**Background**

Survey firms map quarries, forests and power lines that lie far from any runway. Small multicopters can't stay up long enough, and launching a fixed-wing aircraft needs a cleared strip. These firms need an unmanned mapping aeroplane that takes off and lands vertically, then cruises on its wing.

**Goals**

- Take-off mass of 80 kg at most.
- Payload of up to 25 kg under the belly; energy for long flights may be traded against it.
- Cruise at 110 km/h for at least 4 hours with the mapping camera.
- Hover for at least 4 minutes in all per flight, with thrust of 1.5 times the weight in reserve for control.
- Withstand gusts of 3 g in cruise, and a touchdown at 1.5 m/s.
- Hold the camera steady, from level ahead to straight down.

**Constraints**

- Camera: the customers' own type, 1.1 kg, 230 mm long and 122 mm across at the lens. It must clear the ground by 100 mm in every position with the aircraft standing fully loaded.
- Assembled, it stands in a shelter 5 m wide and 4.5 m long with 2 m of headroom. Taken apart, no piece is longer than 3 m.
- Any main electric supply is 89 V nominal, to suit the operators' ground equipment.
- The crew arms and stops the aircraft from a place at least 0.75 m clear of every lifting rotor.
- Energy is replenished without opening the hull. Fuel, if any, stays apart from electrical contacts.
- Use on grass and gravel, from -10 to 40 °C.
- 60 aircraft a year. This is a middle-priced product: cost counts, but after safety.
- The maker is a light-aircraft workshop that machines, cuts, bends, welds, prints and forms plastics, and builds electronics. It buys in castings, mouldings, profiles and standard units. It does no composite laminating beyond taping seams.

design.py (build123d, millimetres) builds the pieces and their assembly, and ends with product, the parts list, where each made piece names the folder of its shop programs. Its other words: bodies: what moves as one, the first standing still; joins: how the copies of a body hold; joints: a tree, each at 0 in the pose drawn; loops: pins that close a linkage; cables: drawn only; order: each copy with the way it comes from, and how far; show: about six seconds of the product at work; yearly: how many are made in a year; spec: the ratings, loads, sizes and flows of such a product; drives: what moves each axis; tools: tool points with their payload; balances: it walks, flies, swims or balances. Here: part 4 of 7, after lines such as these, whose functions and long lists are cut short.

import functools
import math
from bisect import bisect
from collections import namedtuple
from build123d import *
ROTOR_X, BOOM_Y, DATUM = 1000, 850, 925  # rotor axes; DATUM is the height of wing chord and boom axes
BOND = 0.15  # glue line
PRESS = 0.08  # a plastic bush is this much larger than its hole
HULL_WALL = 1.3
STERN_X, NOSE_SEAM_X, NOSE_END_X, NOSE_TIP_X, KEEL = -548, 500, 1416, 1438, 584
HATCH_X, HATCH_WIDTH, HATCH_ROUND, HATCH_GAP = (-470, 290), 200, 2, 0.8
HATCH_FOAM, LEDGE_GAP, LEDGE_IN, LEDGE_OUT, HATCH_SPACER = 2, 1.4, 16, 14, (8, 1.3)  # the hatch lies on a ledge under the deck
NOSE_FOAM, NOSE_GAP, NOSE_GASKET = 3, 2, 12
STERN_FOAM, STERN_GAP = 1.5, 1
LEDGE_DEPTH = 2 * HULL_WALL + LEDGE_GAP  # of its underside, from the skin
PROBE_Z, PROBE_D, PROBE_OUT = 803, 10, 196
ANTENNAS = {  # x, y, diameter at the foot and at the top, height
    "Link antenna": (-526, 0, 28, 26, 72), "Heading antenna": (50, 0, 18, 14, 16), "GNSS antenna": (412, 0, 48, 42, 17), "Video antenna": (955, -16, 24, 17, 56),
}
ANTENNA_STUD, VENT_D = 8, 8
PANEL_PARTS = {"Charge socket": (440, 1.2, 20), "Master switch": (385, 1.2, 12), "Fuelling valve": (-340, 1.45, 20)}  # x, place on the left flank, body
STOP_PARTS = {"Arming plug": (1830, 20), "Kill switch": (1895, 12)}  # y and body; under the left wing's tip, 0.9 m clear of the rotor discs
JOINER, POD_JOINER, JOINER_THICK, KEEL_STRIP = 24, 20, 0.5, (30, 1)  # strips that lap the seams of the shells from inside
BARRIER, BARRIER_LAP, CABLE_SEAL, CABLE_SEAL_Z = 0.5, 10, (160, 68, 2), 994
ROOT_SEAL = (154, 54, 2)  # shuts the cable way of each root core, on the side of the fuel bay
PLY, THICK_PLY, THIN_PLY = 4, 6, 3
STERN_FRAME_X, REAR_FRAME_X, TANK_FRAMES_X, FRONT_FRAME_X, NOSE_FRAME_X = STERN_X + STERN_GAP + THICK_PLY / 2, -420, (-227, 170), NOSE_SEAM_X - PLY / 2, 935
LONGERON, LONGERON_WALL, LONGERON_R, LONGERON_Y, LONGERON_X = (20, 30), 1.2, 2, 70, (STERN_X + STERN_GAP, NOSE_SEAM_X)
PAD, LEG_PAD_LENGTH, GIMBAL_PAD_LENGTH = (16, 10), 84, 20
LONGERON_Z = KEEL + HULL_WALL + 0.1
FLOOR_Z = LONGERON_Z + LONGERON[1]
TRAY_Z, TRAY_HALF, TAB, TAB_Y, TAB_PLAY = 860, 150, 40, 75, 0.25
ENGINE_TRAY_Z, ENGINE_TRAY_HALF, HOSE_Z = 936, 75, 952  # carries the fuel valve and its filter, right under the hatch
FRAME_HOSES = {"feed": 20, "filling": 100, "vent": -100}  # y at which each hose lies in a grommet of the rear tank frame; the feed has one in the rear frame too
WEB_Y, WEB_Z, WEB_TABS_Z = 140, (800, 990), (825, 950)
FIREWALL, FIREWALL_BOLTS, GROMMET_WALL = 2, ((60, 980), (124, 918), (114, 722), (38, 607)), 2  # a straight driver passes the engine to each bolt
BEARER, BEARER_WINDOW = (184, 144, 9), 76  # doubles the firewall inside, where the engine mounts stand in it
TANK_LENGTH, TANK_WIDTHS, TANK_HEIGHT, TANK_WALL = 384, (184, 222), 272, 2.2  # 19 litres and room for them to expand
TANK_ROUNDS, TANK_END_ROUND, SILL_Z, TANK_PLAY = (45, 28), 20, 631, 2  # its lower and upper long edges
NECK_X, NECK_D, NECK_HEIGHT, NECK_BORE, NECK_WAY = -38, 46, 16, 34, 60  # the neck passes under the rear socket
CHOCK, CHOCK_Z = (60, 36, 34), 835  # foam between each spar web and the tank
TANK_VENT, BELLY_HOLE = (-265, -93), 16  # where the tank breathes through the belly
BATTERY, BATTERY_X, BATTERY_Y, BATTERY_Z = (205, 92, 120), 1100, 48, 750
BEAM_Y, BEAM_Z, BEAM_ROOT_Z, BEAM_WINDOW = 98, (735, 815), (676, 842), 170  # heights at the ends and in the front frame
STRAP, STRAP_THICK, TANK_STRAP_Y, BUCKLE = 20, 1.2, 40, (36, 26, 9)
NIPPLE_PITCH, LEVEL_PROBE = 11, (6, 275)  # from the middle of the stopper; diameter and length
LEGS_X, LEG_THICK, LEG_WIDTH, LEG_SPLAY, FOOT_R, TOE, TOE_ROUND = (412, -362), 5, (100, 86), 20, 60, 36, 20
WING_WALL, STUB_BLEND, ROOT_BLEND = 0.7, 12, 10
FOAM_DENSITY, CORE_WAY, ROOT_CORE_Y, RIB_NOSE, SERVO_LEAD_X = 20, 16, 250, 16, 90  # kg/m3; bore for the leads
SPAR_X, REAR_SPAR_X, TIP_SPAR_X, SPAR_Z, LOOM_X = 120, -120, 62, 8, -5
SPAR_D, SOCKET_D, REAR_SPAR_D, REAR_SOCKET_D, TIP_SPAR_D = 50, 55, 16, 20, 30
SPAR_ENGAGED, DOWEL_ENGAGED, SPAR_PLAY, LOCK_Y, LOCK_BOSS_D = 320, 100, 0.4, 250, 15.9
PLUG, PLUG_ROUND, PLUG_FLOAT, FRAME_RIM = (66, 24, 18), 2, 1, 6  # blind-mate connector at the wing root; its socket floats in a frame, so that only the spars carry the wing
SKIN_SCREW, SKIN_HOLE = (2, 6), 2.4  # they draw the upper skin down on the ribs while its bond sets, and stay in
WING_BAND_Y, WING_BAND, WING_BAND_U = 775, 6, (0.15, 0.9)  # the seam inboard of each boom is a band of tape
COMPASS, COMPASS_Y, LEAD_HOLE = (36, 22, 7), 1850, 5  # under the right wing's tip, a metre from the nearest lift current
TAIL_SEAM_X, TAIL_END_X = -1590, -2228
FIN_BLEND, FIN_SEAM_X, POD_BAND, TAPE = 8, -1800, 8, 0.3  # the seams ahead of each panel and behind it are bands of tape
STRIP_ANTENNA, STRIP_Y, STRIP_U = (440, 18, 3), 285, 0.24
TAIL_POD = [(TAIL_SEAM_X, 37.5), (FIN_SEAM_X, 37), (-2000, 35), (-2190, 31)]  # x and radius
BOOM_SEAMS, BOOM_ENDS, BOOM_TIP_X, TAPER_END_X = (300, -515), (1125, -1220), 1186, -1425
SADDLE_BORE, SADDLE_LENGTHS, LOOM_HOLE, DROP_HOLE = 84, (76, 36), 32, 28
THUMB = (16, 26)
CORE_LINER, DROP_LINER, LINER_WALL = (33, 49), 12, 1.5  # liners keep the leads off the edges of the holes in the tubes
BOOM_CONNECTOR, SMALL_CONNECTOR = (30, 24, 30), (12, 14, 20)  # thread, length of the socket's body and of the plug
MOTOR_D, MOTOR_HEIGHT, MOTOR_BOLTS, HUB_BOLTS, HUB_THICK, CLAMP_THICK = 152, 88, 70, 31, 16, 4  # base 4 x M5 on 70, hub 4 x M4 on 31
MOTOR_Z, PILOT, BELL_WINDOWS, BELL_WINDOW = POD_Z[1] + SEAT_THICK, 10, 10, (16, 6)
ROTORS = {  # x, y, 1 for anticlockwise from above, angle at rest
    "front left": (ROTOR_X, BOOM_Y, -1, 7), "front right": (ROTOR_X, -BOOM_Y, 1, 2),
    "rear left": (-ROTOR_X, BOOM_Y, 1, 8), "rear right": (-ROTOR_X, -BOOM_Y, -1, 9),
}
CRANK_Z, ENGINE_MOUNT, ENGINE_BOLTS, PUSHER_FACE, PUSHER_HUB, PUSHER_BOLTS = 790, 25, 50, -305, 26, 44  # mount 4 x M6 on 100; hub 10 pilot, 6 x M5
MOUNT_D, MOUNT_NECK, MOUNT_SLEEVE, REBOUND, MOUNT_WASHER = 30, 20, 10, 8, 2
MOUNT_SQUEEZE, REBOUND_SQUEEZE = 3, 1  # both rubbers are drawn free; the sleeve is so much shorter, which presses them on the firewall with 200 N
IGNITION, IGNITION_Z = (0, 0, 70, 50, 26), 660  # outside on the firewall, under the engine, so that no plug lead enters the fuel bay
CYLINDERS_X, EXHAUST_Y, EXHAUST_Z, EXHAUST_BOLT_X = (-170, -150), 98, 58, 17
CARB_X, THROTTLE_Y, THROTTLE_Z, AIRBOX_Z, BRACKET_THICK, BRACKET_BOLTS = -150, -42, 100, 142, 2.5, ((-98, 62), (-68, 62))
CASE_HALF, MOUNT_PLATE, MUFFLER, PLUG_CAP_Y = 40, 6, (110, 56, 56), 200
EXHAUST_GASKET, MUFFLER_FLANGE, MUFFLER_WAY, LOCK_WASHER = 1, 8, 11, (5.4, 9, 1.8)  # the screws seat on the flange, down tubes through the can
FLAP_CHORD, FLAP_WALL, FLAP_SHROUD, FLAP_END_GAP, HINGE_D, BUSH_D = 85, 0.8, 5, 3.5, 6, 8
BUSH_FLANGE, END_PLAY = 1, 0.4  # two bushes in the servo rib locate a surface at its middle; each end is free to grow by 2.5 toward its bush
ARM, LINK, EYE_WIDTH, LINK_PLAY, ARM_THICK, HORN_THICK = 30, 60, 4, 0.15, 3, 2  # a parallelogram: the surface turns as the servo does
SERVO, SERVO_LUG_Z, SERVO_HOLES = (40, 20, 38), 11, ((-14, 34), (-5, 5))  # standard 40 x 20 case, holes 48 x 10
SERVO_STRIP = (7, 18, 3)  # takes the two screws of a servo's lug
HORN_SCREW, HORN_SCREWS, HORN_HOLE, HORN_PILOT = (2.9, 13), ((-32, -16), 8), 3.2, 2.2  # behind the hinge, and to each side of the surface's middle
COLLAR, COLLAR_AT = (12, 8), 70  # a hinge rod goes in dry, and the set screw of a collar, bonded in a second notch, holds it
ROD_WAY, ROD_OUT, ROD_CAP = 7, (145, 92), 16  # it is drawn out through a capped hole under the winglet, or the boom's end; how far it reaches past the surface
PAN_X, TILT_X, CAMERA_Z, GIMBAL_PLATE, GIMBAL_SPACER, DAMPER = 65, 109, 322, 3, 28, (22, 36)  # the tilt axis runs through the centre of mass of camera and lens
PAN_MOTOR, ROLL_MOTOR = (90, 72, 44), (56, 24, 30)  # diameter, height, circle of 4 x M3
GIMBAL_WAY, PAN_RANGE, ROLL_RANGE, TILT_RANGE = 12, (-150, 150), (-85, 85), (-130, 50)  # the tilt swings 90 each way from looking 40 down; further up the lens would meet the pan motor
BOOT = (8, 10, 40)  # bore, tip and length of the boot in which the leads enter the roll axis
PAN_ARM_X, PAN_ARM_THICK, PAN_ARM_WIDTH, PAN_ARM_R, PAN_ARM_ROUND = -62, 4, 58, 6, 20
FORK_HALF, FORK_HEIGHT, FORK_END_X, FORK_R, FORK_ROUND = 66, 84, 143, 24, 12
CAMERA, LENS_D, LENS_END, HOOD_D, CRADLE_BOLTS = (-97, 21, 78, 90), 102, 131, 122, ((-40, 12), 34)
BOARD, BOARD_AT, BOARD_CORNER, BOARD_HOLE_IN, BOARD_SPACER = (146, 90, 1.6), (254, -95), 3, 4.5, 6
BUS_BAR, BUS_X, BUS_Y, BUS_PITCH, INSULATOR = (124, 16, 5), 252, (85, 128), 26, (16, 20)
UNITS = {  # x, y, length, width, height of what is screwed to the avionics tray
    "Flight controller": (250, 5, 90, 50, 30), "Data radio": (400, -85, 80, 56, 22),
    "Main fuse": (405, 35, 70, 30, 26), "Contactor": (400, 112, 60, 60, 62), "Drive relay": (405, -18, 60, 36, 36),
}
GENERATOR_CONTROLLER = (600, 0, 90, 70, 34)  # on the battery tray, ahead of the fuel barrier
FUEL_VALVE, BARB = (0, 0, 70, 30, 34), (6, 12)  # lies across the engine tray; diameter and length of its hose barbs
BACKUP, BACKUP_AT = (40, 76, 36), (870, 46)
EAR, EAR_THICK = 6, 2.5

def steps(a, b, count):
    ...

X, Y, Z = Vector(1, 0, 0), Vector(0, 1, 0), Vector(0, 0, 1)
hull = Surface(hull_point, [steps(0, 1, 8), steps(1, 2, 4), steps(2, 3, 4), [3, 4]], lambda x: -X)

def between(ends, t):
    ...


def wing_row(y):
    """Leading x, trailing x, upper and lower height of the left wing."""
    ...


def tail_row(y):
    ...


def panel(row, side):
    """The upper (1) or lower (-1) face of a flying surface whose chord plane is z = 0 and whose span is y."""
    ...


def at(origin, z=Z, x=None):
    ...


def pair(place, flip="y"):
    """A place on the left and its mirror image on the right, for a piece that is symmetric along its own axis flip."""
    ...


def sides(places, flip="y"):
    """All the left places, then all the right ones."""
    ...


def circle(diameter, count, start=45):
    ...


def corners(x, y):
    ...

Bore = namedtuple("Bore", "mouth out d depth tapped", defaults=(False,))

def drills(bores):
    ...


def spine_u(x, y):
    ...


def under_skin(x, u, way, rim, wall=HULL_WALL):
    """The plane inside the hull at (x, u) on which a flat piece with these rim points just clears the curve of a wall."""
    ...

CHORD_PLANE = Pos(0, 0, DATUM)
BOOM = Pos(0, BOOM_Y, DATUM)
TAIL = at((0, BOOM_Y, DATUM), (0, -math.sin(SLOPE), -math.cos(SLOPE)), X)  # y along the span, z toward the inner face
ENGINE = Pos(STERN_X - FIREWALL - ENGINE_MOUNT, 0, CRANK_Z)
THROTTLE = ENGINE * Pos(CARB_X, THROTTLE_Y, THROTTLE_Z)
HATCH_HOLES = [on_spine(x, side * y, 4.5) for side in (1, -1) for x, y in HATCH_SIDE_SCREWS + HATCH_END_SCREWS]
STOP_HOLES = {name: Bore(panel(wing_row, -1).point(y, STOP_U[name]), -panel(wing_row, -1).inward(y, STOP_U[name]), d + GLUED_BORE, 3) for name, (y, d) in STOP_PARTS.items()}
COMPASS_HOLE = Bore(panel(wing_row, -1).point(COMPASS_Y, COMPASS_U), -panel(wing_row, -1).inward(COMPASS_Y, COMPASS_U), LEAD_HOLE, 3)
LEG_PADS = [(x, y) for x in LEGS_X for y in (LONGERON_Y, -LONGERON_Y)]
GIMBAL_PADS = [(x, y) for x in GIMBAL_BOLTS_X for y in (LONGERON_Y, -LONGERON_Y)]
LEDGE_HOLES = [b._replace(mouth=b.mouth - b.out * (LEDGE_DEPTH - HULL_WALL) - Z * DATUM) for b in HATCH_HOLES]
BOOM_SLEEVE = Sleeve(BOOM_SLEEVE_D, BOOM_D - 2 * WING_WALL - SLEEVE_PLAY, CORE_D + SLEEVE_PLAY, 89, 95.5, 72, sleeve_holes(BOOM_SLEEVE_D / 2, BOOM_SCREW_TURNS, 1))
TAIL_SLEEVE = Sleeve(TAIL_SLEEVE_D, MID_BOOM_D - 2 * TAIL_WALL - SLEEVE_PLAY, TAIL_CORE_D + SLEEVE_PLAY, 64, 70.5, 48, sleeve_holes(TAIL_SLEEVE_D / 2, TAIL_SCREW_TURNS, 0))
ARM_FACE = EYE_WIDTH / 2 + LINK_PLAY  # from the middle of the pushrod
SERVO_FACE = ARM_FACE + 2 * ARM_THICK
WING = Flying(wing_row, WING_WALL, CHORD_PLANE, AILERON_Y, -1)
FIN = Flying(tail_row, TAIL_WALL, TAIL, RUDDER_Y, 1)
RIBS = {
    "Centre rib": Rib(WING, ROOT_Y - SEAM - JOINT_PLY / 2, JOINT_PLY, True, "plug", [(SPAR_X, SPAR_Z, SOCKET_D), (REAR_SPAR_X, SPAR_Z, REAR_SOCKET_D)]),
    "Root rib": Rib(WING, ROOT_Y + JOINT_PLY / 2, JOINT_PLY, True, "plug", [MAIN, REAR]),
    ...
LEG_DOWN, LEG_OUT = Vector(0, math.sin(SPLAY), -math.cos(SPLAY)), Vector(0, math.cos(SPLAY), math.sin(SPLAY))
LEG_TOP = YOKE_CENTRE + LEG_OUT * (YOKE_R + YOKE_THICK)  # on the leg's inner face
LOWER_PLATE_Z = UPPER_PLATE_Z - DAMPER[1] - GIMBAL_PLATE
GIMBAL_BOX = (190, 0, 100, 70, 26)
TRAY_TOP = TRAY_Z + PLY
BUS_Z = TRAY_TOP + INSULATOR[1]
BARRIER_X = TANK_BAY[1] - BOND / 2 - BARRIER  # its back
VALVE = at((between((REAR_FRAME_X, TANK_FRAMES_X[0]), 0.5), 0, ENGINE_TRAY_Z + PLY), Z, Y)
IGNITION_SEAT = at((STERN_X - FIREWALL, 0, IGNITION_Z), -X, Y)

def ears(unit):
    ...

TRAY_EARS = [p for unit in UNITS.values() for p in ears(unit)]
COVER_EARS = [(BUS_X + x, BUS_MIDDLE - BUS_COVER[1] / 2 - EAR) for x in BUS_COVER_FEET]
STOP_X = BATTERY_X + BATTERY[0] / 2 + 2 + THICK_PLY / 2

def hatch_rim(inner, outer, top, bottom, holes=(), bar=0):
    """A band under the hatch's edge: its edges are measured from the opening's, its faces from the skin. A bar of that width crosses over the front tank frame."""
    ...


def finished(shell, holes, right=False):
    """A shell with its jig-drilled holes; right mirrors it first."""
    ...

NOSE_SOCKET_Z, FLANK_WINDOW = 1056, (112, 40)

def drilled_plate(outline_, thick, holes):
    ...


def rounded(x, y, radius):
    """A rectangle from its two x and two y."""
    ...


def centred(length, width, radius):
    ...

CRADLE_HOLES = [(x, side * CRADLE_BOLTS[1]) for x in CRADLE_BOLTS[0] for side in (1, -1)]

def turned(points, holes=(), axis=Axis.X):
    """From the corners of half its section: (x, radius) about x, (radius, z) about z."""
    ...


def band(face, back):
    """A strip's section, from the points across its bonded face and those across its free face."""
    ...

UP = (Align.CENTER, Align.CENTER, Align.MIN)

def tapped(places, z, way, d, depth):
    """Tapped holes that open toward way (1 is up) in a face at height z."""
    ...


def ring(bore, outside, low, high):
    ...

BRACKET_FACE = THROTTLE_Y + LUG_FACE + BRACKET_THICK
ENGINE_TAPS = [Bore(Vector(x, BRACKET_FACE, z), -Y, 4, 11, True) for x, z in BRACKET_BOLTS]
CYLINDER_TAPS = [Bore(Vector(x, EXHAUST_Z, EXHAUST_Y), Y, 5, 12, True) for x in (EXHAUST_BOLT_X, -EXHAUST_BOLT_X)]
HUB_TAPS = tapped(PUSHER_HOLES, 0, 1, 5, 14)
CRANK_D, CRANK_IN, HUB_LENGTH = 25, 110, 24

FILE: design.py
def make_crankcase():
    """With mounting plate, starter-generator and carburettor; the shaft points to -x."""
    nose = PUSHER_FACE + HUB_LENGTH + 0.5
    with BuildPart() as case:
        with BuildSketch(Plane.YZ):
            RectangleRounded(2 * ENGINE_BOLTS + MOUNT_D, 2 * ENGINE_BOLTS + MOUNT_D, MOUNT_D / 2)
            with Locations(*corners(ENGINE_BOLTS, ENGINE_BOLTS)):
                Circle(3.3, mode=Mode.SUBTRACT)
        extrude(amount=-MOUNT_PLATE)
        add(turned([(-1, 0), (-1, 52), (-54, 52), (-60, 46), (-60, 38), (-240, 38), (nose + 20, 24), (nose, 24), (nose, 0)]))
        with BuildSketch(Plane.YZ.offset(-16)):  # the generator's cooling slots
            with PolarLocations(52, 16):
                Rectangle(8, 7)
        extrude(amount=-30, mode=Mode.SUBTRACT)
        with BuildSketch(Plane.YZ.offset(-90)):
            RectangleRounded(2 * CASE_HALF, 96, 10)
        extrude(amount=-140)
        with Locations((CARB_X, 0, CASE_HALF)):
            Cylinder(17, AIRBOX_Z - CASE_HALF, align=UP)
        with Locations((CARB_X, 0, THROTTLE_Z)):
            Box(44, 42, 40)
            Cylinder(7, 2 * (-THROTTLE_Y - 10), rotation=(90, 0, 0))
        with BuildSketch(Plane.XZ):  # seat of the throttle bracket
            with Locations(((BRACKET_BOLTS[0][0] + BRACKET_BOLTS[1][0]) / 2, BRACKET_BOLTS[0][1] - 13)):
                RectangleRounded(44, 40, 6)
        extrude(amount=-BRACKET_FACE, both=True)
        add(drills([*ENGINE_TAPS, Bore(Vector(nose, 0, 0), -X, CRANK_D + 0.1, CRANK_IN - HUB_LENGTH),
                    Bore(Vector(CARB_X, THROTTLE_Y + 10, THROTTLE_Z), -Y, 6.1, 52)]), mode=Mode.SUBTRACT)
    return case.part


def make_cylinder():
    """Its bore lies along z, the exhaust port faces y."""
    with BuildPart() as barrel:
        with BuildSketch(Plane.XY.offset(CASE_HALF)):
            RectangleRounded(72, 72, 8)
        extrude(amount=8)
        with Locations((0, 0, CASE_HALF)):
            Cylinder(30, 126, align=UP)
            Cylinder(10, PLUG_CAP_Y - CASE_HALF, align=UP)
        with BuildSketch(*(Plane.XY.offset(z) for z in range(64, 162, 8))):
            RectangleRounded(96, 92, 26)
        extrude(amount=2.5)
        with BuildSketch(Plane.XZ):
            with Locations((0, EXHAUST_Y)):
                RectangleRounded(2 * EXHAUST_BOLT_X + 16, 27, 5)
        extrude(amount=-EXHAUST_Z)
        add(drills([*CYLINDER_TAPS, Bore(Vector(0, EXHAUST_Z, EXHAUST_Y), Y, 20, 25)]), mode=Mode.SUBTRACT)
    return barrel.part


def make_crankshaft():
    """The propeller's seat lies on z = 0."""
    r, pilot = PUSHER_BOLTS / 2 + 9, PILOT / 2 - 0.03
    return turned([(0, -CRANK_IN), (CRANK_D / 2, -CRANK_IN), (CRANK_D / 2, -HUB_LENGTH), (22, -HUB_LENGTH), (r, -17), (r, 0), (pilot, 0),
                   (pilot, PUSHER_HUB + CLAMP_THICK), (0, PUSHER_HUB + CLAMP_THICK)], HUB_TAPS, Axis.Z)


def lever(low, high):
    """An arm along x with a hole for the pushrod's pin."""
    with BuildPart() as arm:
        with BuildSketch(Plane.XY.offset(low)):
            Circle(5.5)
            Polygon((0, -5.5), (ARM, -3.5), (ARM, 3.5), (0, 5.5), align=None)
            with Locations((ARM, 0)):
                Circle(3.5)
                Circle(1.55, mode=Mode.SUBTRACT)
        extrude(amount=high - low)
    return arm.part


def make_throttle_lever():
    with BuildPart() as piece:
        add(lever(0, HORN_THICK))
        Cylinder(3, 58, align=UP)
        Cylinder(5, 10 - ARM_FACE - 0.2, align=UP)
    return piece.part


def make_air_box():
    with BuildPart() as box:
        with Locations((32, 0, 0)):
            Box(140, 92, 92, align=UP)
        fillet(box.edges(), 16)
        with BuildSketch(*(Plane.YZ.offset(x) for x in (24, 66))):  # clamping bands
            with Locations((0, 47)):
                RectangleRounded(96, 94, 18)
        extrude(amount=8)
    return box.part

def make_muffler():
    length, width, height = MUFFLER
    with BuildPart() as can:
        Box(length, width, height, align=UP)
        fillet(can.edges(), 14)
        with BuildSketch(Plane.YZ.offset(-length / 2 + 1)):
            with Locations((0, height / 2)):
                Circle(11)
                Circle(10, mode=Mode.SUBTRACT)
        extrude(amount=-40)
        add(drills([*(Bore(Vector(x, 0, height), Z, d, depth) for x in (EXHAUST_BOLT_X, -EXHAUST_BOLT_X) for d, depth in ((5.5, height), (MUFFLER_WAY, height - MUFFLER_FLANGE))),
                    Bore(Vector(), -Z, 20, height / 2 + 10), Bore(Vector(-length / 2, 0, height / 2), -X, 20, length / 2)]), mode=Mode.SUBTRACT)
    return can.part


def make_exhaust_gasket():
    return drilled_plate(centred(2 * EXHAUST_BOLT_X + 16, 27, 5), EXHAUST_GASKET, [(20, [(0, 0)]), (5.5, [(EXHAUST_BOLT_X, 0), (-EXHAUST_BOLT_X, 0)])])


def make_lock_washer():
    return ring(*LOCK_WASHER[:2], 0, LOCK_WASHER[2])


NECK_END = ENGINE_MOUNT + FIREWALL + BEARER[2]
MOUNT_LENGTH = NECK_END + REBOUND


def make_engine_mount():
    """Takes the thrust; its neck stands in firewall and bearer. A bolt runs right through, so that the engine stays on if the rubber tears."""
    r, bore, neck = MOUNT_D / 2, MOUNT_SLEEVE / 2, MOUNT_NECK / 2
    return turned([(bore, -MOUNT_SQUEEZE), (r, -MOUNT_SQUEEZE), (r, ENGINE_MOUNT), (neck, ENGINE_MOUNT), (neck, NECK_END), (bore, NECK_END)], axis=Axis.Z)


def make_rebound_rubber():
    return ring(MOUNT_SLEEVE, MOUNT_D, NECK_END, MOUNT_LENGTH + REBOUND_SQUEEZE)


def make_mount_sleeve():
    return ring(6.3, MOUNT_SLEEVE + PRESS, 0, MOUNT_LENGTH)


def make_mount_washer():
    return ring(6.4, MOUNT_D, 0, MOUNT_WASHER)


SERVO_LUG = 2.5
SERVO_SCREWS = [(x, y) for x in SERVO_HOLES[0] for y in SERVO_HOLES[1]]


def make_servo():
    """The output shaft points along z from the top of the case."""
    length, width, height = SERVO
    with BuildPart() as servo:
        extrude(rounded((-length / 4, length * 3 / 4), (-width / 2, width / 2), 2), -height)
        with BuildSketch(Plane.XY.offset(-SERVO_LUG_Z)):
            add(rounded((SERVO_HOLES[0][0] - 3.5, SERVO_HOLES[0][1] + 3.5), (1 - width / 2, width / 2 - 1), 2))
            with Locations(*SERVO_SCREWS):
                Circle(1.7, mode=Mode.SUBTRACT)
        extrude(amount=SERVO_LUG)
        Hole(3.04, 8)
    return servo.part


def make_servo_arm():
    with BuildPart() as arm:
        add(lever(ARM_THICK, 2 * ARM_THICK))
        add(turned([(0, -7.8), (3, -7.8), (3, 0.2), (5, 0.2), (5, ARM_THICK), (0, ARM_THICK)], axis=Axis.Z))
    return arm.part


BALL_R = 3.2


def make_pushrod():
    with BuildPart() as rod:
        with Locations((0, 0), (LINK, 0)):
            Cylinder(4.5, EYE_WIDTH - 1)
        add(turned([(3, 0), (3, 1.4), (7, 2.4), (17, 2.4), (17, 1.5), (LINK - 17, 1.5), (LINK - 17, 2.4), (LINK - 7, 2.4), (LINK - 3, 1.4), (LINK - 3, 0)]))
        with Locations((0, 0), (LINK, 0)):
            Sphere(BALL_R + 0.04, mode=Mode.SUBTRACT)
    return rod.part


def make_link_ball():
    with BuildPart() as ball:
        Sphere(BALL_R)
        Box(10, 10, 2 * ARM_FACE, mode=Mode.INTERSECT)
        Hole(1.55)
    return ball.part


def flanged_bush(length):
    """Its flange stands on z = 0."""
    bore, seat = HINGE_D / 2 + 0.04, (BUSH_D + PRESS) / 2
    return turned([(bore, -length), (seat - 0.3, -length), (seat, 0.5 - length), (seat, 0), (6, 0), (6, BUSH_FLANGE), (bore, BUSH_FLANGE)], axis=Axis.Z)


def make_hinge_bush():
    return flanged_bush(PLY)


def make_middle_bush():
    return flanged_bush(PLY / 2)


COLLAR_TAP = Bore(Y * (COLLAR[0] / 2), Y, 3, (COLLAR[0] - HINGE_D) / 2 + 0.5, True)


def make_hinge_collar():
    return finished(ring(HINGE_D + 0.04, COLLAR[0], -COLLAR[1] / 2, COLLAR[1] / 2), [COLLAR_TAP])


def thumb_screw(d, length):
    r, height = THUMB[0] / 2, THUMB[1]
    with BuildPart() as screw:
        add(turned([(0, -length), (d / 2, -length), (d / 2, 0), (r - 2, 0), (r, height - 1), (r - 1, height), (0, height)], axis=Axis.Z))
        with Locations((0, 0, height - 12)):
            with PolarLocations(r + 0.3, 10):
                Cylinder(1.2, 12, align=UP, mode=Mode.SUBTRACT)
    return screw.part


BOOM_THUMB, WING_THUMB = (4, 6), (6, 50)  # thread and length


def make_boom_thumb_screw():
    return thumb_screw(*BOOM_THUMB)


def make_wing_thumb_screw():
    return thumb_screw(*WING_THUMB)


def make_tee_nut():
    return turned([(2.5, 0.5 - THICK_PLY), (3.3, 0.5 - THICK_PLY), (3.3, 0), (7.5, 0), (7.5, 1.2), (2.5, 1.2)], axis=Axis.Z)


PLUG_PINS = [(-17, 8), (17, 8), *((x, 1.5) for x in (-9, -5, -1, 3, 7))]
PIN_LENGTH, GUIDE, FLOAT_FLANGE = 11, (28, 5, 16, 4), (3, 8, 2)  # a guide pin's place, diameter, length and taper; the socket's flange: rim, depth and thickness


def plug_outline(grown=0):
    return centred(PLUG[0] + 2 * grown, PLUG[1] + 2 * grown, PLUG_ROUND)


def make_wing_socket():
    """Meets the plug on z = 0."""
    (guide_x, guide_d, *_), (rim, depth, thick) = GUIDE, FLOAT_FLANGE
    with BuildPart() as socket:
        extrude(plug_outline(), PLUG[2])
        extrude(Plane.XY.offset(depth) * plug_outline(rim), thick)
        for x, d, deep in [*((x, d, PIN_LENGTH + 1) for x, d in PLUG_PINS), (guide_x, guide_d, PLUG[2]), (-guide_x, guide_d, PLUG[2])]:
            with Locations((x, 0, 0)):
                Cylinder(d / 2 + 0.05, deep, align=UP, mode=Mode.SUBTRACT)
                Cone(d / 2 + 0.6, d / 2, 0.6, align=UP, mode=Mode.SUBTRACT)
    return socket.part


def make_socket_frame():
    rim, depth, thick = FLOAT_FLANGE
    with BuildPart() as frame_:
        extrude(plug_outline(FRAME_RIM), PLUG[2])
        extrude(plug_outline(PLUG_FLOAT), PLUG[2], mode=Mode.SUBTRACT)
        extrude(Plane.XY.offset(depth) * plug_outline(rim + PLUG_FLOAT), thick, mode=Mode.SUBTRACT)
    return frame_.part


def make_wing_plug():
    """Its tapered guide pins draw the socket into line before the contacts meet."""
    guide_x, guide_d, length, taper = GUIDE
    with BuildPart() as plug:
        extrude(plug_outline(), -PLUG[2])
        for x, d in PLUG_PINS:
            with Locations((x, 0, 0)):
                Cylinder(d / 2, PIN_LENGTH, align=UP)
        with Locations((guide_x, 0, 0), (-guide_x, 0, 0)):
            add(turned([(0, 0), (guide_d / 2, 0), (guide_d / 2, length - taper), (0.8, length), (0, length)], axis=Axis.Z))
    return plug.part


FLANGE, COUPLING, COUPLING_WALL = 2, 8, 2.5


def round_socket(size):
    """Its flange stands on z = 0."""
    r, body = size[0] / 2, size[1]
    return turned([(0, -body), (r, -body), (r, 0), (r + COUPLING_WALL, 0), (r + COUPLING_WALL, FLANGE), (r, FLANGE), (r, FLANGE + COUPLING), (0, FLANGE + COUPLING)], axis=Axis.Z)


def round_plug(size):
    """In the socket's frame; its coupling nut is screwed home."""
    r, face, end = size[0] / 2, FLANGE + COUPLING, FLANGE + size[2]
    return turned([(0, face), (r, face), (r, FLANGE + 1), (r + COUPLING_WALL, FLANGE + 1), (r + COUPLING_WALL, face + 4), (r, face + 4), (r - 1, end), (0, end)], axis=Axis.Z)


def make_boom_socket():
    return round_socket(BOOM_CONNECTOR)


def make_boom_plug():
    return round_plug(BOOM_CONNECTOR)


def make_tail_socket():
    return round_socket(SMALL_CONNECTOR)


def make_tail_plug():
    return round_plug(SMALL_CONNECTOR)


def make_nose_socket():
    return round_socket(SMALL_CONNECTOR)


def make_nose_plug():
    return round_plug(SMALL_CONNECTOR)


def liner(hole, length):
    with BuildPart() as piece:
        add(ring(hole - BOND - 2 * LINER_WALL, hole - BOND, 0, length))
        fillet(piece.edges().filter_by(GeomType.CIRCLE).group_by(SortBy.RADIUS)[0], 1)
    return piece.part


def make_core_liner():
    return liner(LOOM_HOLE, CORE_LINER[1] - CORE_LINER[0])


def make_drop_liner():
    return liner(DROP_HOLE, DROP_LINER)


PROBE_IN = 50


def make_pitot_probe():
    r = PROBE_D / 2
    return turned([(-PROBE_IN, 1), (-PROBE_IN, r), (PROBE_OUT - 50, r), (PROBE_OUT - 46, r - 1), (PROBE_OUT - 6, r - 1), (PROBE_OUT, 1.5), (PROBE_OUT, 1)])


STUD_LENGTH, PANEL_BODY = 12, 26


def antenna(name):
    foot, top, height = ANTENNAS[name][2:]
    with BuildPart() as piece:
        Cone(foot / 2, top / 2, height, align=UP)
        fillet(piece.edges().sort_by(Axis.Z)[-1], 4)
        with Locations((0, 0, -STUD_LENGTH)):
            Cylinder(ANTENNA_STUD / 2, STUD_LENGTH, align=UP)
    return piece.part


def make_link_antenna():
    return antenna("Link antenna")


def make_heading_antenna():
    return antenna("Heading antenna")


def make_gnss_antenna():
    return antenna("GNSS antenna")


def make_video_antenna():
    return antenna("Video antenna")


def make_strip_antenna():
    with BuildPart() as strip:
        extrude(centred(*STRIP_ANTENNA[:2], 6), STRIP_ANTENNA[2])
    return strip.part


def make_compass():
    with BuildPart() as compass:
        extrude(centred(*COMPASS[:2], 8), COMPASS[2])
        fillet(compass.edges().group_by(Axis.Z)[-1], 4)
    return compass.part


def panel_part(name, height):
    r = (PANEL_PARTS | STOP_PARTS)[name][-1] / 2
    return turned([(0, -PANEL_BODY), (r, -PANEL_BODY), (r, 0), (r + 3, 0), (r + 3, 3), (r - 1, 3), (r - 1, height - 1), (r - 2, height), (0, height)], axis=Axis.Z)


def make_vent_plug():
    r, grip = (VENT_D + PRESS) / 2, HULL_WALL + 0.5
    return turned([(r - 2, -4), (r - 0.5, -4), (r + 0.5, -grip), (r, -grip), (r, 0), (r + 1.5, 0), (r + 1.5, 1), (r, 1.8), (r - 2, 1.8)], axis=Axis.Z)


def make_arming_plug():
    return panel_part("Arming plug", 18)


def make_kill_switch():
    return panel_part("Kill switch", 9)


def make_master_switch():
    return panel_part("Master switch", 9)


def make_charge_socket():
    return panel_part("Charge socket", 8)


def make_fuelling_valve():
    return panel_part("Fuelling valve", 8)


def block(size, radius):
    with BuildPart() as piece:
        Box(*size, align=UP)
        fillet(piece.edges(), radius)
    return piece.part


BATTERY_ROUND, TERMINALS_Y, TERMINAL_Z, TERMINAL_OUT, CHARGE_PORT_Z = 5, 22, 85, 14, 105


def make_battery():
    with BuildPart() as pack:
        add(block(BATTERY, BATTERY_ROUND))
        with BuildSketch(Plane.YZ.offset(-BATTERY[0] / 2)):  # its two main sockets and its charge port
            with Locations((TERMINALS_Y, TERMINAL_Z), (-TERMINALS_Y, TERMINAL_Z), (TERMINALS_Y, CHARGE_PORT_Z)):
                Circle(8)
        extrude(amount=-TERMINAL_OUT)
    return pack.part


def make_backup_battery():
    return block(BACKUP, 4)


def strap(length, height, radius):
    """Round a load that stands on z = 0, and under its floor, where it is bonded so that it stays when opened."""
    with BuildPart() as loop:
        with BuildSketch(Plane.XZ):
            for grown, mode in ((STRAP_THICK, Mode.ADD), (0, Mode.SUBTRACT)):
                with BuildSketch(mode=mode) as side:
                    with Locations((0, (height - PLY) / 2)):
                        Rectangle(length + 2 * grown, height + PLY + 2 * grown)
                    fillet(side.vertices().group_by(Axis.Y)[-1], radius + grown)
        extrude(amount=STRAP / 2, both=True)
        with Locations((-length / 6, 0, height)):
            Box(*BUCKLE, align=UP)
    return loop.part


def make_battery_strap():
    return strap(BATTERY[0], BATTERY[2], BATTERY_ROUND)


def make_tank_strap():
    return strap(TANK_LENGTH, TANK_HEIGHT, TANK_END_ROUND)


def make_tank_chock():
    return block(CHOCK, 2)


def make_tank_stopper():
    r, (probe_d, probe_length) = NECK_BORE / 2, LEVEL_PROBE
    with BuildPart() as stopper:
        add(turned([(2, -12), (r - 1, -12), (r, -10), (r, 0), (r + 5, 0), (r + 5, 4), (4, 4), (4, 8), (2, 8)], axis=Axis.Z))
        with Locations((NIPPLE_PITCH, 0, -probe_length)):
            Cylinder(probe_d / 2, probe_length, align=UP)
    return stopper.part


def cased_unit(size):
    """A case with a row of sockets on top and an ear at each end."""
    length, width, height = size[2:]
    with BuildPart() as unit:
        extrude(centred(length, width, 4), height)
        chamfer(unit.edges().group_by(Axis.Z)[-1], 1.5)
        with BuildSketch():
            SlotOverall(length + 4 * EAR, 2 * EAR)
            with GridLocations(length + 2 * EAR, 0, 2, 1):
                Circle(1.7, mode=Mode.SUBTRACT)
        extrude(amount=EAR_THICK)
        with Locations((0, 0, height)):
            with GridLocations(length / 3.5, 0, 3, 1):
                Box(length / 5, 12, 6, mode=Mode.SUBTRACT)
    return unit.part


def make_flight_controller():
    return cased_unit(UNITS["Flight controller"])


def make_data_radio():
    return cased_unit(UNITS["Data radio"])


def make_main_fuse():
    return cased_unit(UNITS["Main fuse"])


def make_contactor():
    return cased_unit(UNITS["Contactor"])


def make_ignition():
    return cased_unit(IGNITION)


def make_generator_controller():
    return cased_unit(GENERATOR_CONTROLLER)


def make_fuel_valve():
    with BuildPart() as valve:
        add(cased_unit(FUEL_VALVE))
        with Locations((FRAME_HOSES["feed"], 0, HOSE_Z - ENGINE_TRAY_Z - PLY)):
            Cylinder(BARB[0] / 2, FUEL_VALVE[3] + 2 * BARB[1], rotation=(90, 0, 0))
    return valve.part


def make_drive_relay():
    return cased_unit(UNITS["Drive relay"])


def make_gimbal_controller():
    return cased_unit(GIMBAL_BOX)


def both_ends(height, depth):
    return tapped([(0, 0)], 0, -1, 4, depth) + tapped([(0, 0)], height, 1, 4, depth)


INSULATOR_TAPS, DAMPER_TAPS = both_ends(INSULATOR[1], 9), both_ends(DAMPER[1], 8)


def waisted(size, taps):
    r, height = size[0] / 2, size[1]
    return turned([(0, 0), (r, 0), (r, 4), (r - 2.5, height / 2), (r, height - 4), (r, height), (0, height)], taps, Axis.Z)


def make_insulator():
    return waisted(INSULATOR, INSULATOR_TAPS)


def make_damper():
    return waisted(DAMPER, DAMPER_TAPS)


LUG_THICK, LUG_END, LUG_R = 2, 26, (4.5, 5.5)  # barrels for 16 and 25 mm2


def cable_lug(barrel):
    with BuildPart() as lug:
        extrude(rounded((-6, 14), (-5.5, 5.5), 4), LUG_THICK)
        Hole(2.65)
        with BuildSketch(Plane.YZ.offset(11)):
            with Locations((0, barrel)):
                Circle(barrel)
        extrude(amount=LUG_END - 11)
    return lug.part


def make_cable_lug():
    return cable_lug(LUG_R[0])


def make_main_lug():
    return cable_lug(LUG_R[1])


def grommet(d, hole, sheet):
    """The sheet lies between z = 0 and its thickness; the small lip is pushed through it."""
    bore, groove = d / 2, hole / 2
    lip, rim = groove + 0.5, groove + 2
    return turned([(bore, -2), (groove - 0.5, -2), (lip, 0), (groove, 0), (groove, sheet), (rim, sheet), (rim, sheet + 1), (groove, sheet + 2), (bore, sheet + 2)], axis=Axis.Z)


def make_large_grommet():
    return grommet(6, 6 + 2 * GROMMET_WALL, FIREWALL)


def make_small_grommet():
    return grommet(4, 4 + 2 * GROMMET_WALL, FIREWALL)


def make_frame_grommet():
    return grommet(6, 6 + 2 * GROMMET_WALL, THICK_PLY)


def make_belly_grommet():
    return grommet(6, BELLY_HOLE, HULL_WALL)


def make_rod_cap():
    """A disc of tape that is peeled off to draw the hinge rod."""
    with BuildPart() as cap:
        Cylinder(ROD_CAP / 2 + 3, TAPE, align=UP)
    return cap.part


def make_pod_band():
    """Binds the two halves of the boom's end ahead of the tail panel."""
    r = TAIL_POD[1][1] + 0.2
    return ring(2 * r, 2 * (r + TAPE), 0, POD_BAND)


def make_cap_band():
    """The same behind the panel, where the boom's dome begins."""
    r = TAIL_POD[-1][1] + 0.2
    return ring(2 * r, 2 * (r + TAPE), 0, POD_BAND / 2)


def make_wing_band():
    """Lies over the upper skin, about the plane y = 0."""
    face, back = ([panel(wing_row, 1).inset(WING_BAND_Y, u, -BOND - lift) - Y * WING_BAND_Y for u in steps(*WING_BAND_U, 12)] for lift in (0, TAPE))
    with BuildPart() as tape_:
        extrude(Face(band(face, back)), WING_BAND / 2, both=True)
    return tape_.part


def make_ledge_tape():
    return hatch_rim(0, LEDGE_OUT, HULL_WALL + 0.05, LEDGE_DEPTH - HULL_WALL - 0.05)


def make_hatch_seal():
    seat = LEDGE_DEPTH - HULL_WALL
    return hatch_rim(-LEDGE_IN, -HATCH_GAP, seat - HATCH_FOAM, seat - 0.02, [b._replace(d=HATCH_SPACER[0]) for b in LEDGE_HOLES], LEDGE_IN - HATCH_GAP)


def make_hatch_spacer():
    return ring(4.3, HATCH_SPACER[0], 0, HATCH_SPACER[1])


def cable_bush(length):
    """Its flange stands on z = 0."""
    r = (GIMBAL_WAY - BOND) / 2
    return turned([(r - 0.9, -length), (r - 0.3, -length), (r, 0.5 - length), (r, 0), (r + 1.5, 0), (r + 1.5, 1), (r - 0.9, 1)], axis=Axis.Z)


def make_cable_bush():
    return cable_bush(GIMBAL_PLATE)


def make_long_cable_bush():
    return cable_bush(PAN_ARM_THICK)


def make_cable_boot():
    r, (bore, tip, length) = (GIMBAL_WAY - BOND) / 2, BOOT
    return turned([(bore / 2, -PAN_ARM_THICK), (r - 0.3, -PAN_ARM_THICK), (r, 0.5 - PAN_ARM_THICK), (r, 0), (r + 1.5, 0), (r + 1.5, 8), (tip / 2, length), (bore / 2, length)], axis=Axis.Z)


def make_board_spacer():
    return ring(3.2, 6, 0, BOARD_SPACER)


def make_gimbal_spacer():
    return ring(4.3, 12, 0, GIMBAL_SPACER)


def gimbal_taps(motor, rotor):
    return tapped(circle(motor[2], 4), motor[1] * rotor, 1 if rotor else -1, 3, 7)


def gimbal_stator(motor):
    """Hollow, for the cables; its face lies on z = 0."""
    r, split = motor[0] / 2, motor[1] * 0.55
    return turned([(7.05, 0), (r - 1, 0), (r, 1), (r, split), (7.05, split)], gimbal_taps(motor, 0), Axis.Z)


def gimbal_rotor(motor):
    r, height, split = motor[0] / 2, motor[1], motor[1] * 0.55 + 0.3
    return turned([(5, 1), (7, 1), (7, split), (r - 1, split), (r - 1, height - 1), (r - 2, height), (5, height)], gimbal_taps(motor, 1), Axis.Z)


def make_pan_stator():
    return gimbal_stator(PAN_MOTOR)


def make_pan_rotor():
    return gimbal_rotor(PAN_MOTOR)


def make_gimbal_stator():
    return gimbal_stator(ROLL_MOTOR)


def make_gimbal_rotor():
    return gimbal_rotor(ROLL_MOTOR)


PIVOT_FACE, PIVOT_SHOULDER, PIVOT_THREAD, HOOD_LENGTH, KNOB_X = FORK_HALF - 1.2, 6, 8, 36, 42
LENS_MOUNT, KNOB_STUD = (62, 6), 6  # the lens screws into the camera, hood and zoom lock screw on the lens
CAMERA_TAPS = [*(Bore(Vector(x, CAMERA[2] / 2, z), Y, 3, 7, True) for x, z in CRADLE_HOLES), Bore(Y * -PIVOT_FACE, -Y, 5, 11, True),
               Bore(X * CAMERA[1], X, LENS_MOUNT[0], LENS_MOUNT[1] + 2, True)]
KNOB_TAP = Bore(Vector(KNOB_X, 0, 4 - LENS_D / 2), -Z, 4, KNOB_STUD + 2, True)


def make_camera():
    """About the tilt axis; it looks along x."""
    back, front, width, height = CAMERA
    with BuildPart() as camera:
        with BuildSketch(Plane.YZ.offset(back)):
            RectangleRounded(width, height, 6)
        extrude(amount=front - back)
        chamfer(camera.edges().group_by(Axis.X)[0], 4)
        with BuildSketch(Plane.XZ):
            Circle(8)
        extrude(amount=PIVOT_FACE)
        add(drills([*CAMERA_TAPS, Bore(Y * (width / 2), Y, ROLL_MOTOR[2] + 10, 3)]), mode=Mode.SUBTRACT)
    return camera.part


def make_lens():
    front, r, (mount, deep) = CAMERA[1], LENS_D / 2, LENS_MOUNT
    return turned([(front - deep, 0), (front - deep, mount / 2), (front, mount / 2), (front, r - 14), (front + 8, r - 14), (front + 13, r - 4), (front + 30, r - 4), (front + 30, r), (front + 52, r), (front + 52, r - 2), (front + 56, r - 2), (front + 56, r),
                   (LENS_END - 12, r), (LENS_END - 12, r - 8), (LENS_END - 20, r - 14), (LENS_END - 15, 0)], [KNOB_TAP])


def make_lens_hood():
    r, back = HOOD_D / 2, LENS_END - HOOD_LENGTH
    return turned([(back, LENS_D / 2), (back, r - 3), (back + 3, r), (LENS_END - 4, r), (LENS_END, r - 4), (LENS_END, LENS_D / 2)])


def make_zoom_lock():
    return turned([(0, -KNOB_STUD), (2, -KNOB_STUD), (2, 0), (4, 0), (4, 10), (11, 10), (11, 22), (9, 24), (0, 24)], axis=Axis.Z)


def make_pivot_screw():
    """A shoulder screw; the shoulder ends on z = 0."""
    return turned([(0, -PIVOT_THREAD), (2.5, -PIVOT_THREAD), (2.5, 0), (HINGE_D / 2, 0), (HINGE_D / 2, PIVOT_SHOULDER), (5, PIVOT_SHOULDER), (5, PIVOT_SHOULDER + 4.5), (0, PIVOT_SHOULDER + 4.5)],
                  [Bore(Z * (PIVOT_SHOULDER + 4.5), Z, 3, 2.5)], Axis.Z)


# ================================================================ standard parts
HEADS = {  # diameter, height and key of the head
    "ISO4762": {3: (5.5, 3, 2.5), 4: (7, 4, 3), 5: (8.5, 5, 4), 6: (10, 6, 5)},
    "ISO7380": {3: (5.7, 1.65, 2), 4: (7.6, 2.2, 2.5), 5: (9.5, 2.75, 3), 6: (10.5, 3.3, 4)},
}
NUTS = {  # across flats, height of the hexagon, whole height
    "ISO10511": {3: (5.5, 2.4, 4), 5: (8, 4.7, 6.2), 6: (10, 5.2, 7)},
    "ISO4035": {8: (13, 4, 4), 12: (18, 6, 6), 20: (30, 10, 10)},
}
WASHERS = {"ISO7089": (5.3, 10, 1), "DIN137": (5.3, 10, 0.5)}  # bore, diameter and thickness for M5
WASHER, SPRING_WASHER = (size[2] for size in WASHERS.values())
STANDARD = {
    "Seam screw": "ISO7380 M4x6", "Hatch screw": "ISO7380 M4x10", "Nose screw": "ISO7380 M4x6", "Cover screw": "ISO7380 M4x8", "Yoke screw": "ISO7380 M6x20",
    "Leg screw": "ISO7380 M5x25", "Leg nut": "ISO10511 M5", "Firewall screw": "ISO7380 M5x10", "Engine screw": "ISO4762 M6x65", "Engine nut": "ISO10511 M6",
    "Muffler screw": "ISO4762 M5x20", "Bracket screw": "ISO4762 M4x10", "Pusher screw": "ISO4762 M5x40",
    "Motor screw": "ISO4762 M5x120", "Rotor screw": "ISO4762 M4x30", "Controller screw": "ISO4762 M3x25", "Insert": "INSERT M3x5",
    "Servo screw": "ISO7380 M3x10", "Link screw": "ISO4762 M3x12", "Link nut": "ISO10511 M3",
    "Unit screw": "ISO7380 M3x12", "Unit nut": "ISO10511 M3", "Board screw": "ISO7380 M3x16", "Board nut": "ISO10511 M3",
    "Insulator screw": "ISO7380 M4x10", "Terminal screw": "ISO4762 M5x8", "Antenna nut": "ISO4035 M8", "Panel nut": "ISO4035 M20x1.5", "Switch nut": "ISO4035 M12x1",
    "Gimbal screw": "ISO4762 M4x45", "Damper screw": "ISO7380 M4x8", "Gimbal motor screw": "ISO7380 M3x8", "Camera screw": "ISO7380 M3x8",
    "Collar screw": "ISO4026 M3x3", "Washer": "ISO7089 M5", "Spring washer": "DIN137 M5",
}


def make_standard(name):
    kind, size = STANDARD[name].split(" M")
    d, length = int(size.split("x")[0]), float(size.split("x")[-1])
    with BuildPart() as piece:
        if kind in HEADS:
            head, height, key = HEADS[kind][d]
            crown = [(head / 2, 0.9 * height), (0.45 * head, height)] if kind == "ISO4762" else [(head / 2, 0.15 * height), (0.42 * head, 0.55 * height), (0.62 * key, height)]
            add(turned([(0, -length), (0.38 * d, -length), (d / 2, 0.12 * d - length), (d / 2, 0), (head / 2, 0), *crown, (0, height)], axis=Axis.Z))
            with BuildSketch(Plane.XY.offset(height)):
                RegularPolygon(key / 2, 6, major_radius=False)
            extrude(amount=-0.55 * height, mode=Mode.SUBTRACT)
        elif kind in NUTS:
            flats, hexagon, height = NUTS[kind][d]
            with BuildSketch():
                RegularPolygon(flats / 2, 6, major_radius=False)
            extrude(amount=hexagon)
            Cylinder(0.46 * flats, height, align=UP)
            Hole(d / 2)
        elif kind == "ISO4026":
            add(turned([(0, -length), (d / 3, -length), (d / 2, d / 6 - length), (d / 2, 0), (0, 0)], axis=Axis.Z))
            with BuildSketch():
                RegularPolygon(d / 4, 6, major_radius=False)
            extrude(amount=-0.4 * length, mode=Mode.SUBTRACT)
        elif kind in WASHERS:
            add(ring(*WASHERS[kind][:2], 0, WASHERS[kind][2]))
        else:
            add(ring(d, d + 1, -length, 0))
    return piece.part


def make_skin_screw():
    (d, length), head, height = SKIN_SCREW, 4, 1.6  # ISO 7045
    with BuildPart() as screw:
        add(turned([(0, -length), (0.38 * d, -length), (d / 2, 0.12 * d - length), (d / 2, 0), (head / 2, 0), (head / 2, 0.6 * height), (0.3 * head, height), (0, height)], axis=Axis.Z))
        with BuildSketch(Plane.XY.offset(height)):
            Rectangle(1.9, 0.5)
            Rectangle(0.5, 1.9)
        extrude(amount=-1, mode=Mode.SUBTRACT)
    return screw.part


def make_horn_screw():
    (d, length), head, height = HORN_SCREW, 5.5, 2.4  # ISO 7049
    with BuildPart() as screw:
        add(turned([(0, -length), (0.1 * d, -length), (d / 2, 0.8 * d - length), (d / 2, 0), (head / 2, 0), (head / 2, 0.58 * height), (0.33 * head, height), (0, height)], axis=Axis.Z))
        with BuildSketch(Plane.XY.offset(height)):
            Rectangle(2.8, 0.7)
            Rectangle(0.7, 2.8)
        extrude(amount=-1.4, mode=Mode.SUBTRACT)
    return screw.part


# ================================================================ where every copy stands
HERE = Location()


def seats(bores, within=HERE):
    """Places for the screws that go into these holes."""
    return [within * at(b.mouth, b.out) for b in bores]


def spots(points, z, way=Z, within=HERE):
    return [within * at((x, y, z), way) for x, y in points]


def each(outer, *inner):
    return [a * b for a in outer for b in inner]


def on_panel(flying, *places, flip="y"):
    return sides([flying.place * p for p in places], flip)


def on_panels(place, flip="y"):
    """On the left and right wing, then on the left and right tail panel."""
    return [p for flying in (WING, FIN) for p in on_panel(flying, *place(flying), flip=flip)]


def linked(*places):
    """At each of the five linkages: those of the panels, then the throttle's."""
    return on_panels(lambda flying: each([flying.linkage], *places)) + each([THROTTLE], *places)


def rib_place(name):
    flying, y, _, square, *_ = RIBS[name]
    return flying.station(y, square).location


def mid_hinge(flying):
    return flying.hinge(between(flying.ends, 0.5))


def horn_place(flying, k):
    """Of the left (0) or right (1) horn."""
    return pair(flying.place * flying.linkage * flying.horn_seat * Pos(0, ARM_FACE, 0))[k]


def hull_seats(x, u, side, rim, bed=0):
    """Outside and inside the skin, for a stud and its nut; the stud may stand on a bed of sealant."""
    outside, inside = at(hull.point(x, u), -hull.inward(x, u)) * Pos(0, 0, bed), under_skin(x, u, X, circle(rim, 8)) * Rot(180, 0, 0)
    return [pair(p)[side < 0] for p in (outside, inside)]


def on_covers(place):
    """At the two screws of each servo cover; place(flying) is measured from the skin."""
    return on_panels(lambda flying: each([flying.cover], *(seat * place(flying) for seat in flying.cover_seats())))


def strip_place():
    surface = panel(tail_row, -1)
    return pair(TAIL * at(surface.point(STRIP_Y, STRIP_U), -surface.inward(STRIP_Y, STRIP_U), surface.along(STRIP_Y, STRIP_U)))[1]


def stop_seats(name):
    """Outside and inside the wing's lower skin, for a stop part and its nut."""
    outside = CHORD_PLANE * at(STOP_HOLES[name].mouth, STOP_HOLES[name].out)
    return [outside, outside * at((0, 0, -WING_WALL - 0.1), -Z)]


def compass_place():
    return pair(CHORD_PLANE * at(COMPASS_HOLE.mouth, COMPASS_HOLE.out, Y))[1]


def frame_place(x):
    return [at((x, 0, 0), X, Y)]


ROTOR_AXES = [Pos(x, y, DATUM) for x, y, _, _ in ROTORS.values()]
MOTORS = each(ROTOR_AXES, Pos(0, 0, MOTOR_Z))
BELLS = [motor * Rot(0, 0, angle) for motor, (*_, angle) in zip(MOTORS, ROTORS.values())]
BLADES = each(BELLS, Pos(0, 0, MOTOR_HEIGHT + HUB_THICK / 2))
REVERSED = Rot(0, 0, 180)
SLEEVES = [BOOM * Pos(BOOM_SEAMS[0], 0, 0), BOOM * Pos(BOOM_SEAMS[1], 0, 0) * REVERSED]
TAIL_JOINT = BOOM * Pos(TAIL_SEAM_X, 0, 0)
BOOM_MOUTHS, TAIL_MOUTH = each(SLEEVES, at((BOOM_SLEEVE.reach, 0, 0), X, Y)), TAIL_JOINT * at((TAIL_SLEEVE.reach, 0, 0), X, Y)
NOSE_MOUTH = at((NOSE_SEAM_X, 0, NOSE_SOCKET_Z), X)
COLLARS = each(on_panels(lambda flying: [flying.surface], "z"), Pos(0, 0, COLLAR_AT))
SERVO_SEAT = at((LINK, SERVO_FACE, 0), -Y, X)
PINS = [(0, HORN_THICK), (LINK, ARM_THICK)]  # where each end of a pushrod lies, and the thickness of its lever
LEGS = [Pos(x, 0, 0) * at(LEG_TOP, LEG_OUT, X) for x in LEGS_X]
CYLINDERS = [ENGINE * at((x, 0, 0), Y * side, -X * side) for x, side in zip(CYLINDERS_X, (1, -1))]
MUFFLERS = [ENGINE * Pos(x, side * EXHAUST_Y, EXHAUST_Z + EXHAUST_GASKET) for x, side in zip(CYLINDERS_X, (1, -1))]

MUFFLER_SEATS = each(MUFFLERS, *(Pos(x, 0, MUFFLER_FLANGE) for x in (EXHAUST_BOLT_X, -EXHAUST_BOLT_X)))
MOUNTS = [ENGINE * at((0, y, z), X) for y, z in corners(ENGINE_BOLTS, ENGINE_BOLTS)]
ANTENNA_SEATS = {name: hull_seats(x, spine_u(x, abs(y)), 1 if y >= 0 else -1, 15) for name, (x, y, *_) in ANTENNAS.items()}
PANEL_SEATS = {name: hull_seats(x, u, 1, 1.75 * d, bed=0.05) for name, (x, u, d) in PANEL_PARTS.items()} | {name: stop_seats(name) for name in STOP_PARTS}
PANEL_NUTS = {"Panel nut": ("Charge socket", "Fuelling valve", "Arming plug"), "Switch nut": ("Master switch", "Kill switch")}
LOCK_FOOT = DATUM + SPAR_Z + SOCKET_D / 2
TERMINALS = [at((BUS_X + k * BUS_PITCH, y, BUS_Z + BUS_BAR[2]), Z, Y * way) for y, way in zip(BUS_Y, (-1, 1)) for k in (-1, 0, 1)]
BOARD_Z = TRAY_TOP + BOARD_SPACER
LOWER_PLATE_TOP = LOWER_PLATE_Z + GIMBAL_PLATE / 2
PAN, ROLL, TILT = at((PAN_X, 0, LOWER_PLATE_TOP - GIMBAL_PLATE), -Z), at((PAN_ARM_X, 0, CAMERA_Z), X), at((TILT_X, FORK_HALF, CAMERA_Z), -Y)
LOOK = Pos(TILT_X, 0, CAMERA_Z)
PAD_MIDDLE = LONGERON_Z + LONGERON_WALL + PAD[1] / 2 + 0.03
# Each unit's seat, its ears and the thickness of what it is screwed to; those of firewall and gimbal come last
EAR_SEATS = [(Pos(0, 0, TRAY_TOP), COVER_EARS + TRAY_EARS, PLY), (VALVE, ears(FUEL_VALVE), PLY), (Pos(0, 0, BATTERY_Z), ears(GENERATOR_CONTROLLER), PLY),
             (IGNITION_SEAT, ears(IGNITION), FIREWALL), (Pos(0, 0, LOWER_PLATE_TOP), ears(GIMBAL_BOX), GIMBAL_PLATE)]


def servo_strips(mount):
    return spots([(x, 0) for x in SERVO_HOLES[0]], -SERVO_LUG_Z - mount - SERVO_STRIP[2] / 2, -Z, SERVO_SEAT)


def motor_plates(points):
    """On the free faces of the plates that the three gimbal motors stand between: the stator's, then the rotor's."""
    motors = ((PAN, PAN_MOTOR, GIMBAL_PLATE, PAN_ARM_THICK), (ROLL, ROLL_MOTOR, PAN_ARM_THICK, GIMBAL_PLATE), (TILT, ROLL_MOTOR, GIMBAL_PLATE, GIMBAL_PLATE))
    return [p for place, motor, fixed, moving in motors for p in spots(points(motor), -fixed, -Z, place) + spots(points(motor), motor[1] + moving, Z, place)]


CHINE_TAPES = ("Stern chine strip", "Rear chine strip", "Front chine strip")
BUSH_SEATS = motor_plates(lambda motor: [(0, 0)])
PLACES = {
    # fuselage
    "Deck": [CHORD_PLANE], "Left belly": [CHORD_PLANE], "Right belly": [CHORD_PLANE], "Hatch": [CHORD_PLANE], "Left nose": [HERE], "Right nose": [HERE], "Nose tip": [HERE],
    "Hatch ledge": [CHORD_PLANE], "Ledge tape": [CHORD_PLANE], "Hatch seal": [CHORD_PLANE], "Hatch spacer": each(seats(HATCH_HOLES), Pos(0, 0, -HULL_WALL - (LEDGE_GAP + HATCH_SPACER[1]) / 2)),
    "Nose gasket": frame_place(NOSE_SEAM_X + NOSE_FOAM / 2), "Stern gasket": frame_place(STERN_X + STERN_GAP - STERN_FOAM / 2),
    "Stern frame": frame_place(STERN_FRAME_X), "Rear frame": frame_place(REAR_FRAME_X), "Rear tank frame": frame_place(TANK_FRAMES_X[0]),
    "Front tank frame": frame_place(TANK_FRAMES_X[1]), "Front frame": frame_place(FRONT_FRAME_X), "Nose frame": frame_place(NOSE_FRAME_X),
    "Firewall": frame_place(STERN_X - FIREWALL / 2), "Engine bearer": frame_place(STERN_X + BEARER[2] / 2),
    "Battery stop": frame_place(STOP_X), "Fuel barrier": frame_place(BARRIER_X + BARRIER / 2), "Cable seal": frame_place(BARRIER_X - CABLE_SEAL[2] / 2),
    **{f"{side} root seal": [at((0, way * (ROOT_CORE_Y - BOND - ROOT_SEAL[2] / 2), 0), -Y)] for side, way in (("Left", 1), ("Right", -1))},
    "Keel strip": [Pos(0, 0, KEEL + HULL_WALL + (BOND + KEEL_STRIP[1]) / 2)],
    **{name: pair(CHORD_PLANE, "z") for name in CHINE_TAPES}, "Upper nose strip": [HERE], "Lower nose strip": [HERE], "Nose socket": [NOSE_MOUTH], "Nose plug": [NOSE_MOUTH],
    "Spar web": pair(at((0, WEB_Y, 0), -Y), "z"), "Nose beam": pair(at((0, BEAM_Y, 0), -Y), "z"),
    "Avionics tray": [Pos(0, 0, TRAY_Z + PLY / 2)], "Engine tray": [Pos(0, 0, ENGINE_TRAY_Z + PLY / 2)],
    "Tank floor": [Pos(0, 0, FLOOR_Z + PLY / 2)], "Battery tray": [Pos(0, 0, BATTERY_Z - PLY / 2)],
    "Longeron": pair(Pos(0, LONGERON_Y, FLOOR_Z - LONGERON[1] / 2)),
    "Leg pad": spots(LEG_PADS, PAD_MIDDLE), "Gimbal pad": spots(GIMBAL_PADS, PAD_MIDDLE),
    "Spar socket": [at((SPAR_X, 0, DATUM + SPAR_Z), Z, Y)], "Rear socket": [at((REAR_SPAR_X, 0, DATUM + SPAR_Z), Z, Y)],
    "Lock boss": pair(Pos(SPAR_X, LOCK_Y, LOCK_FOOT)),
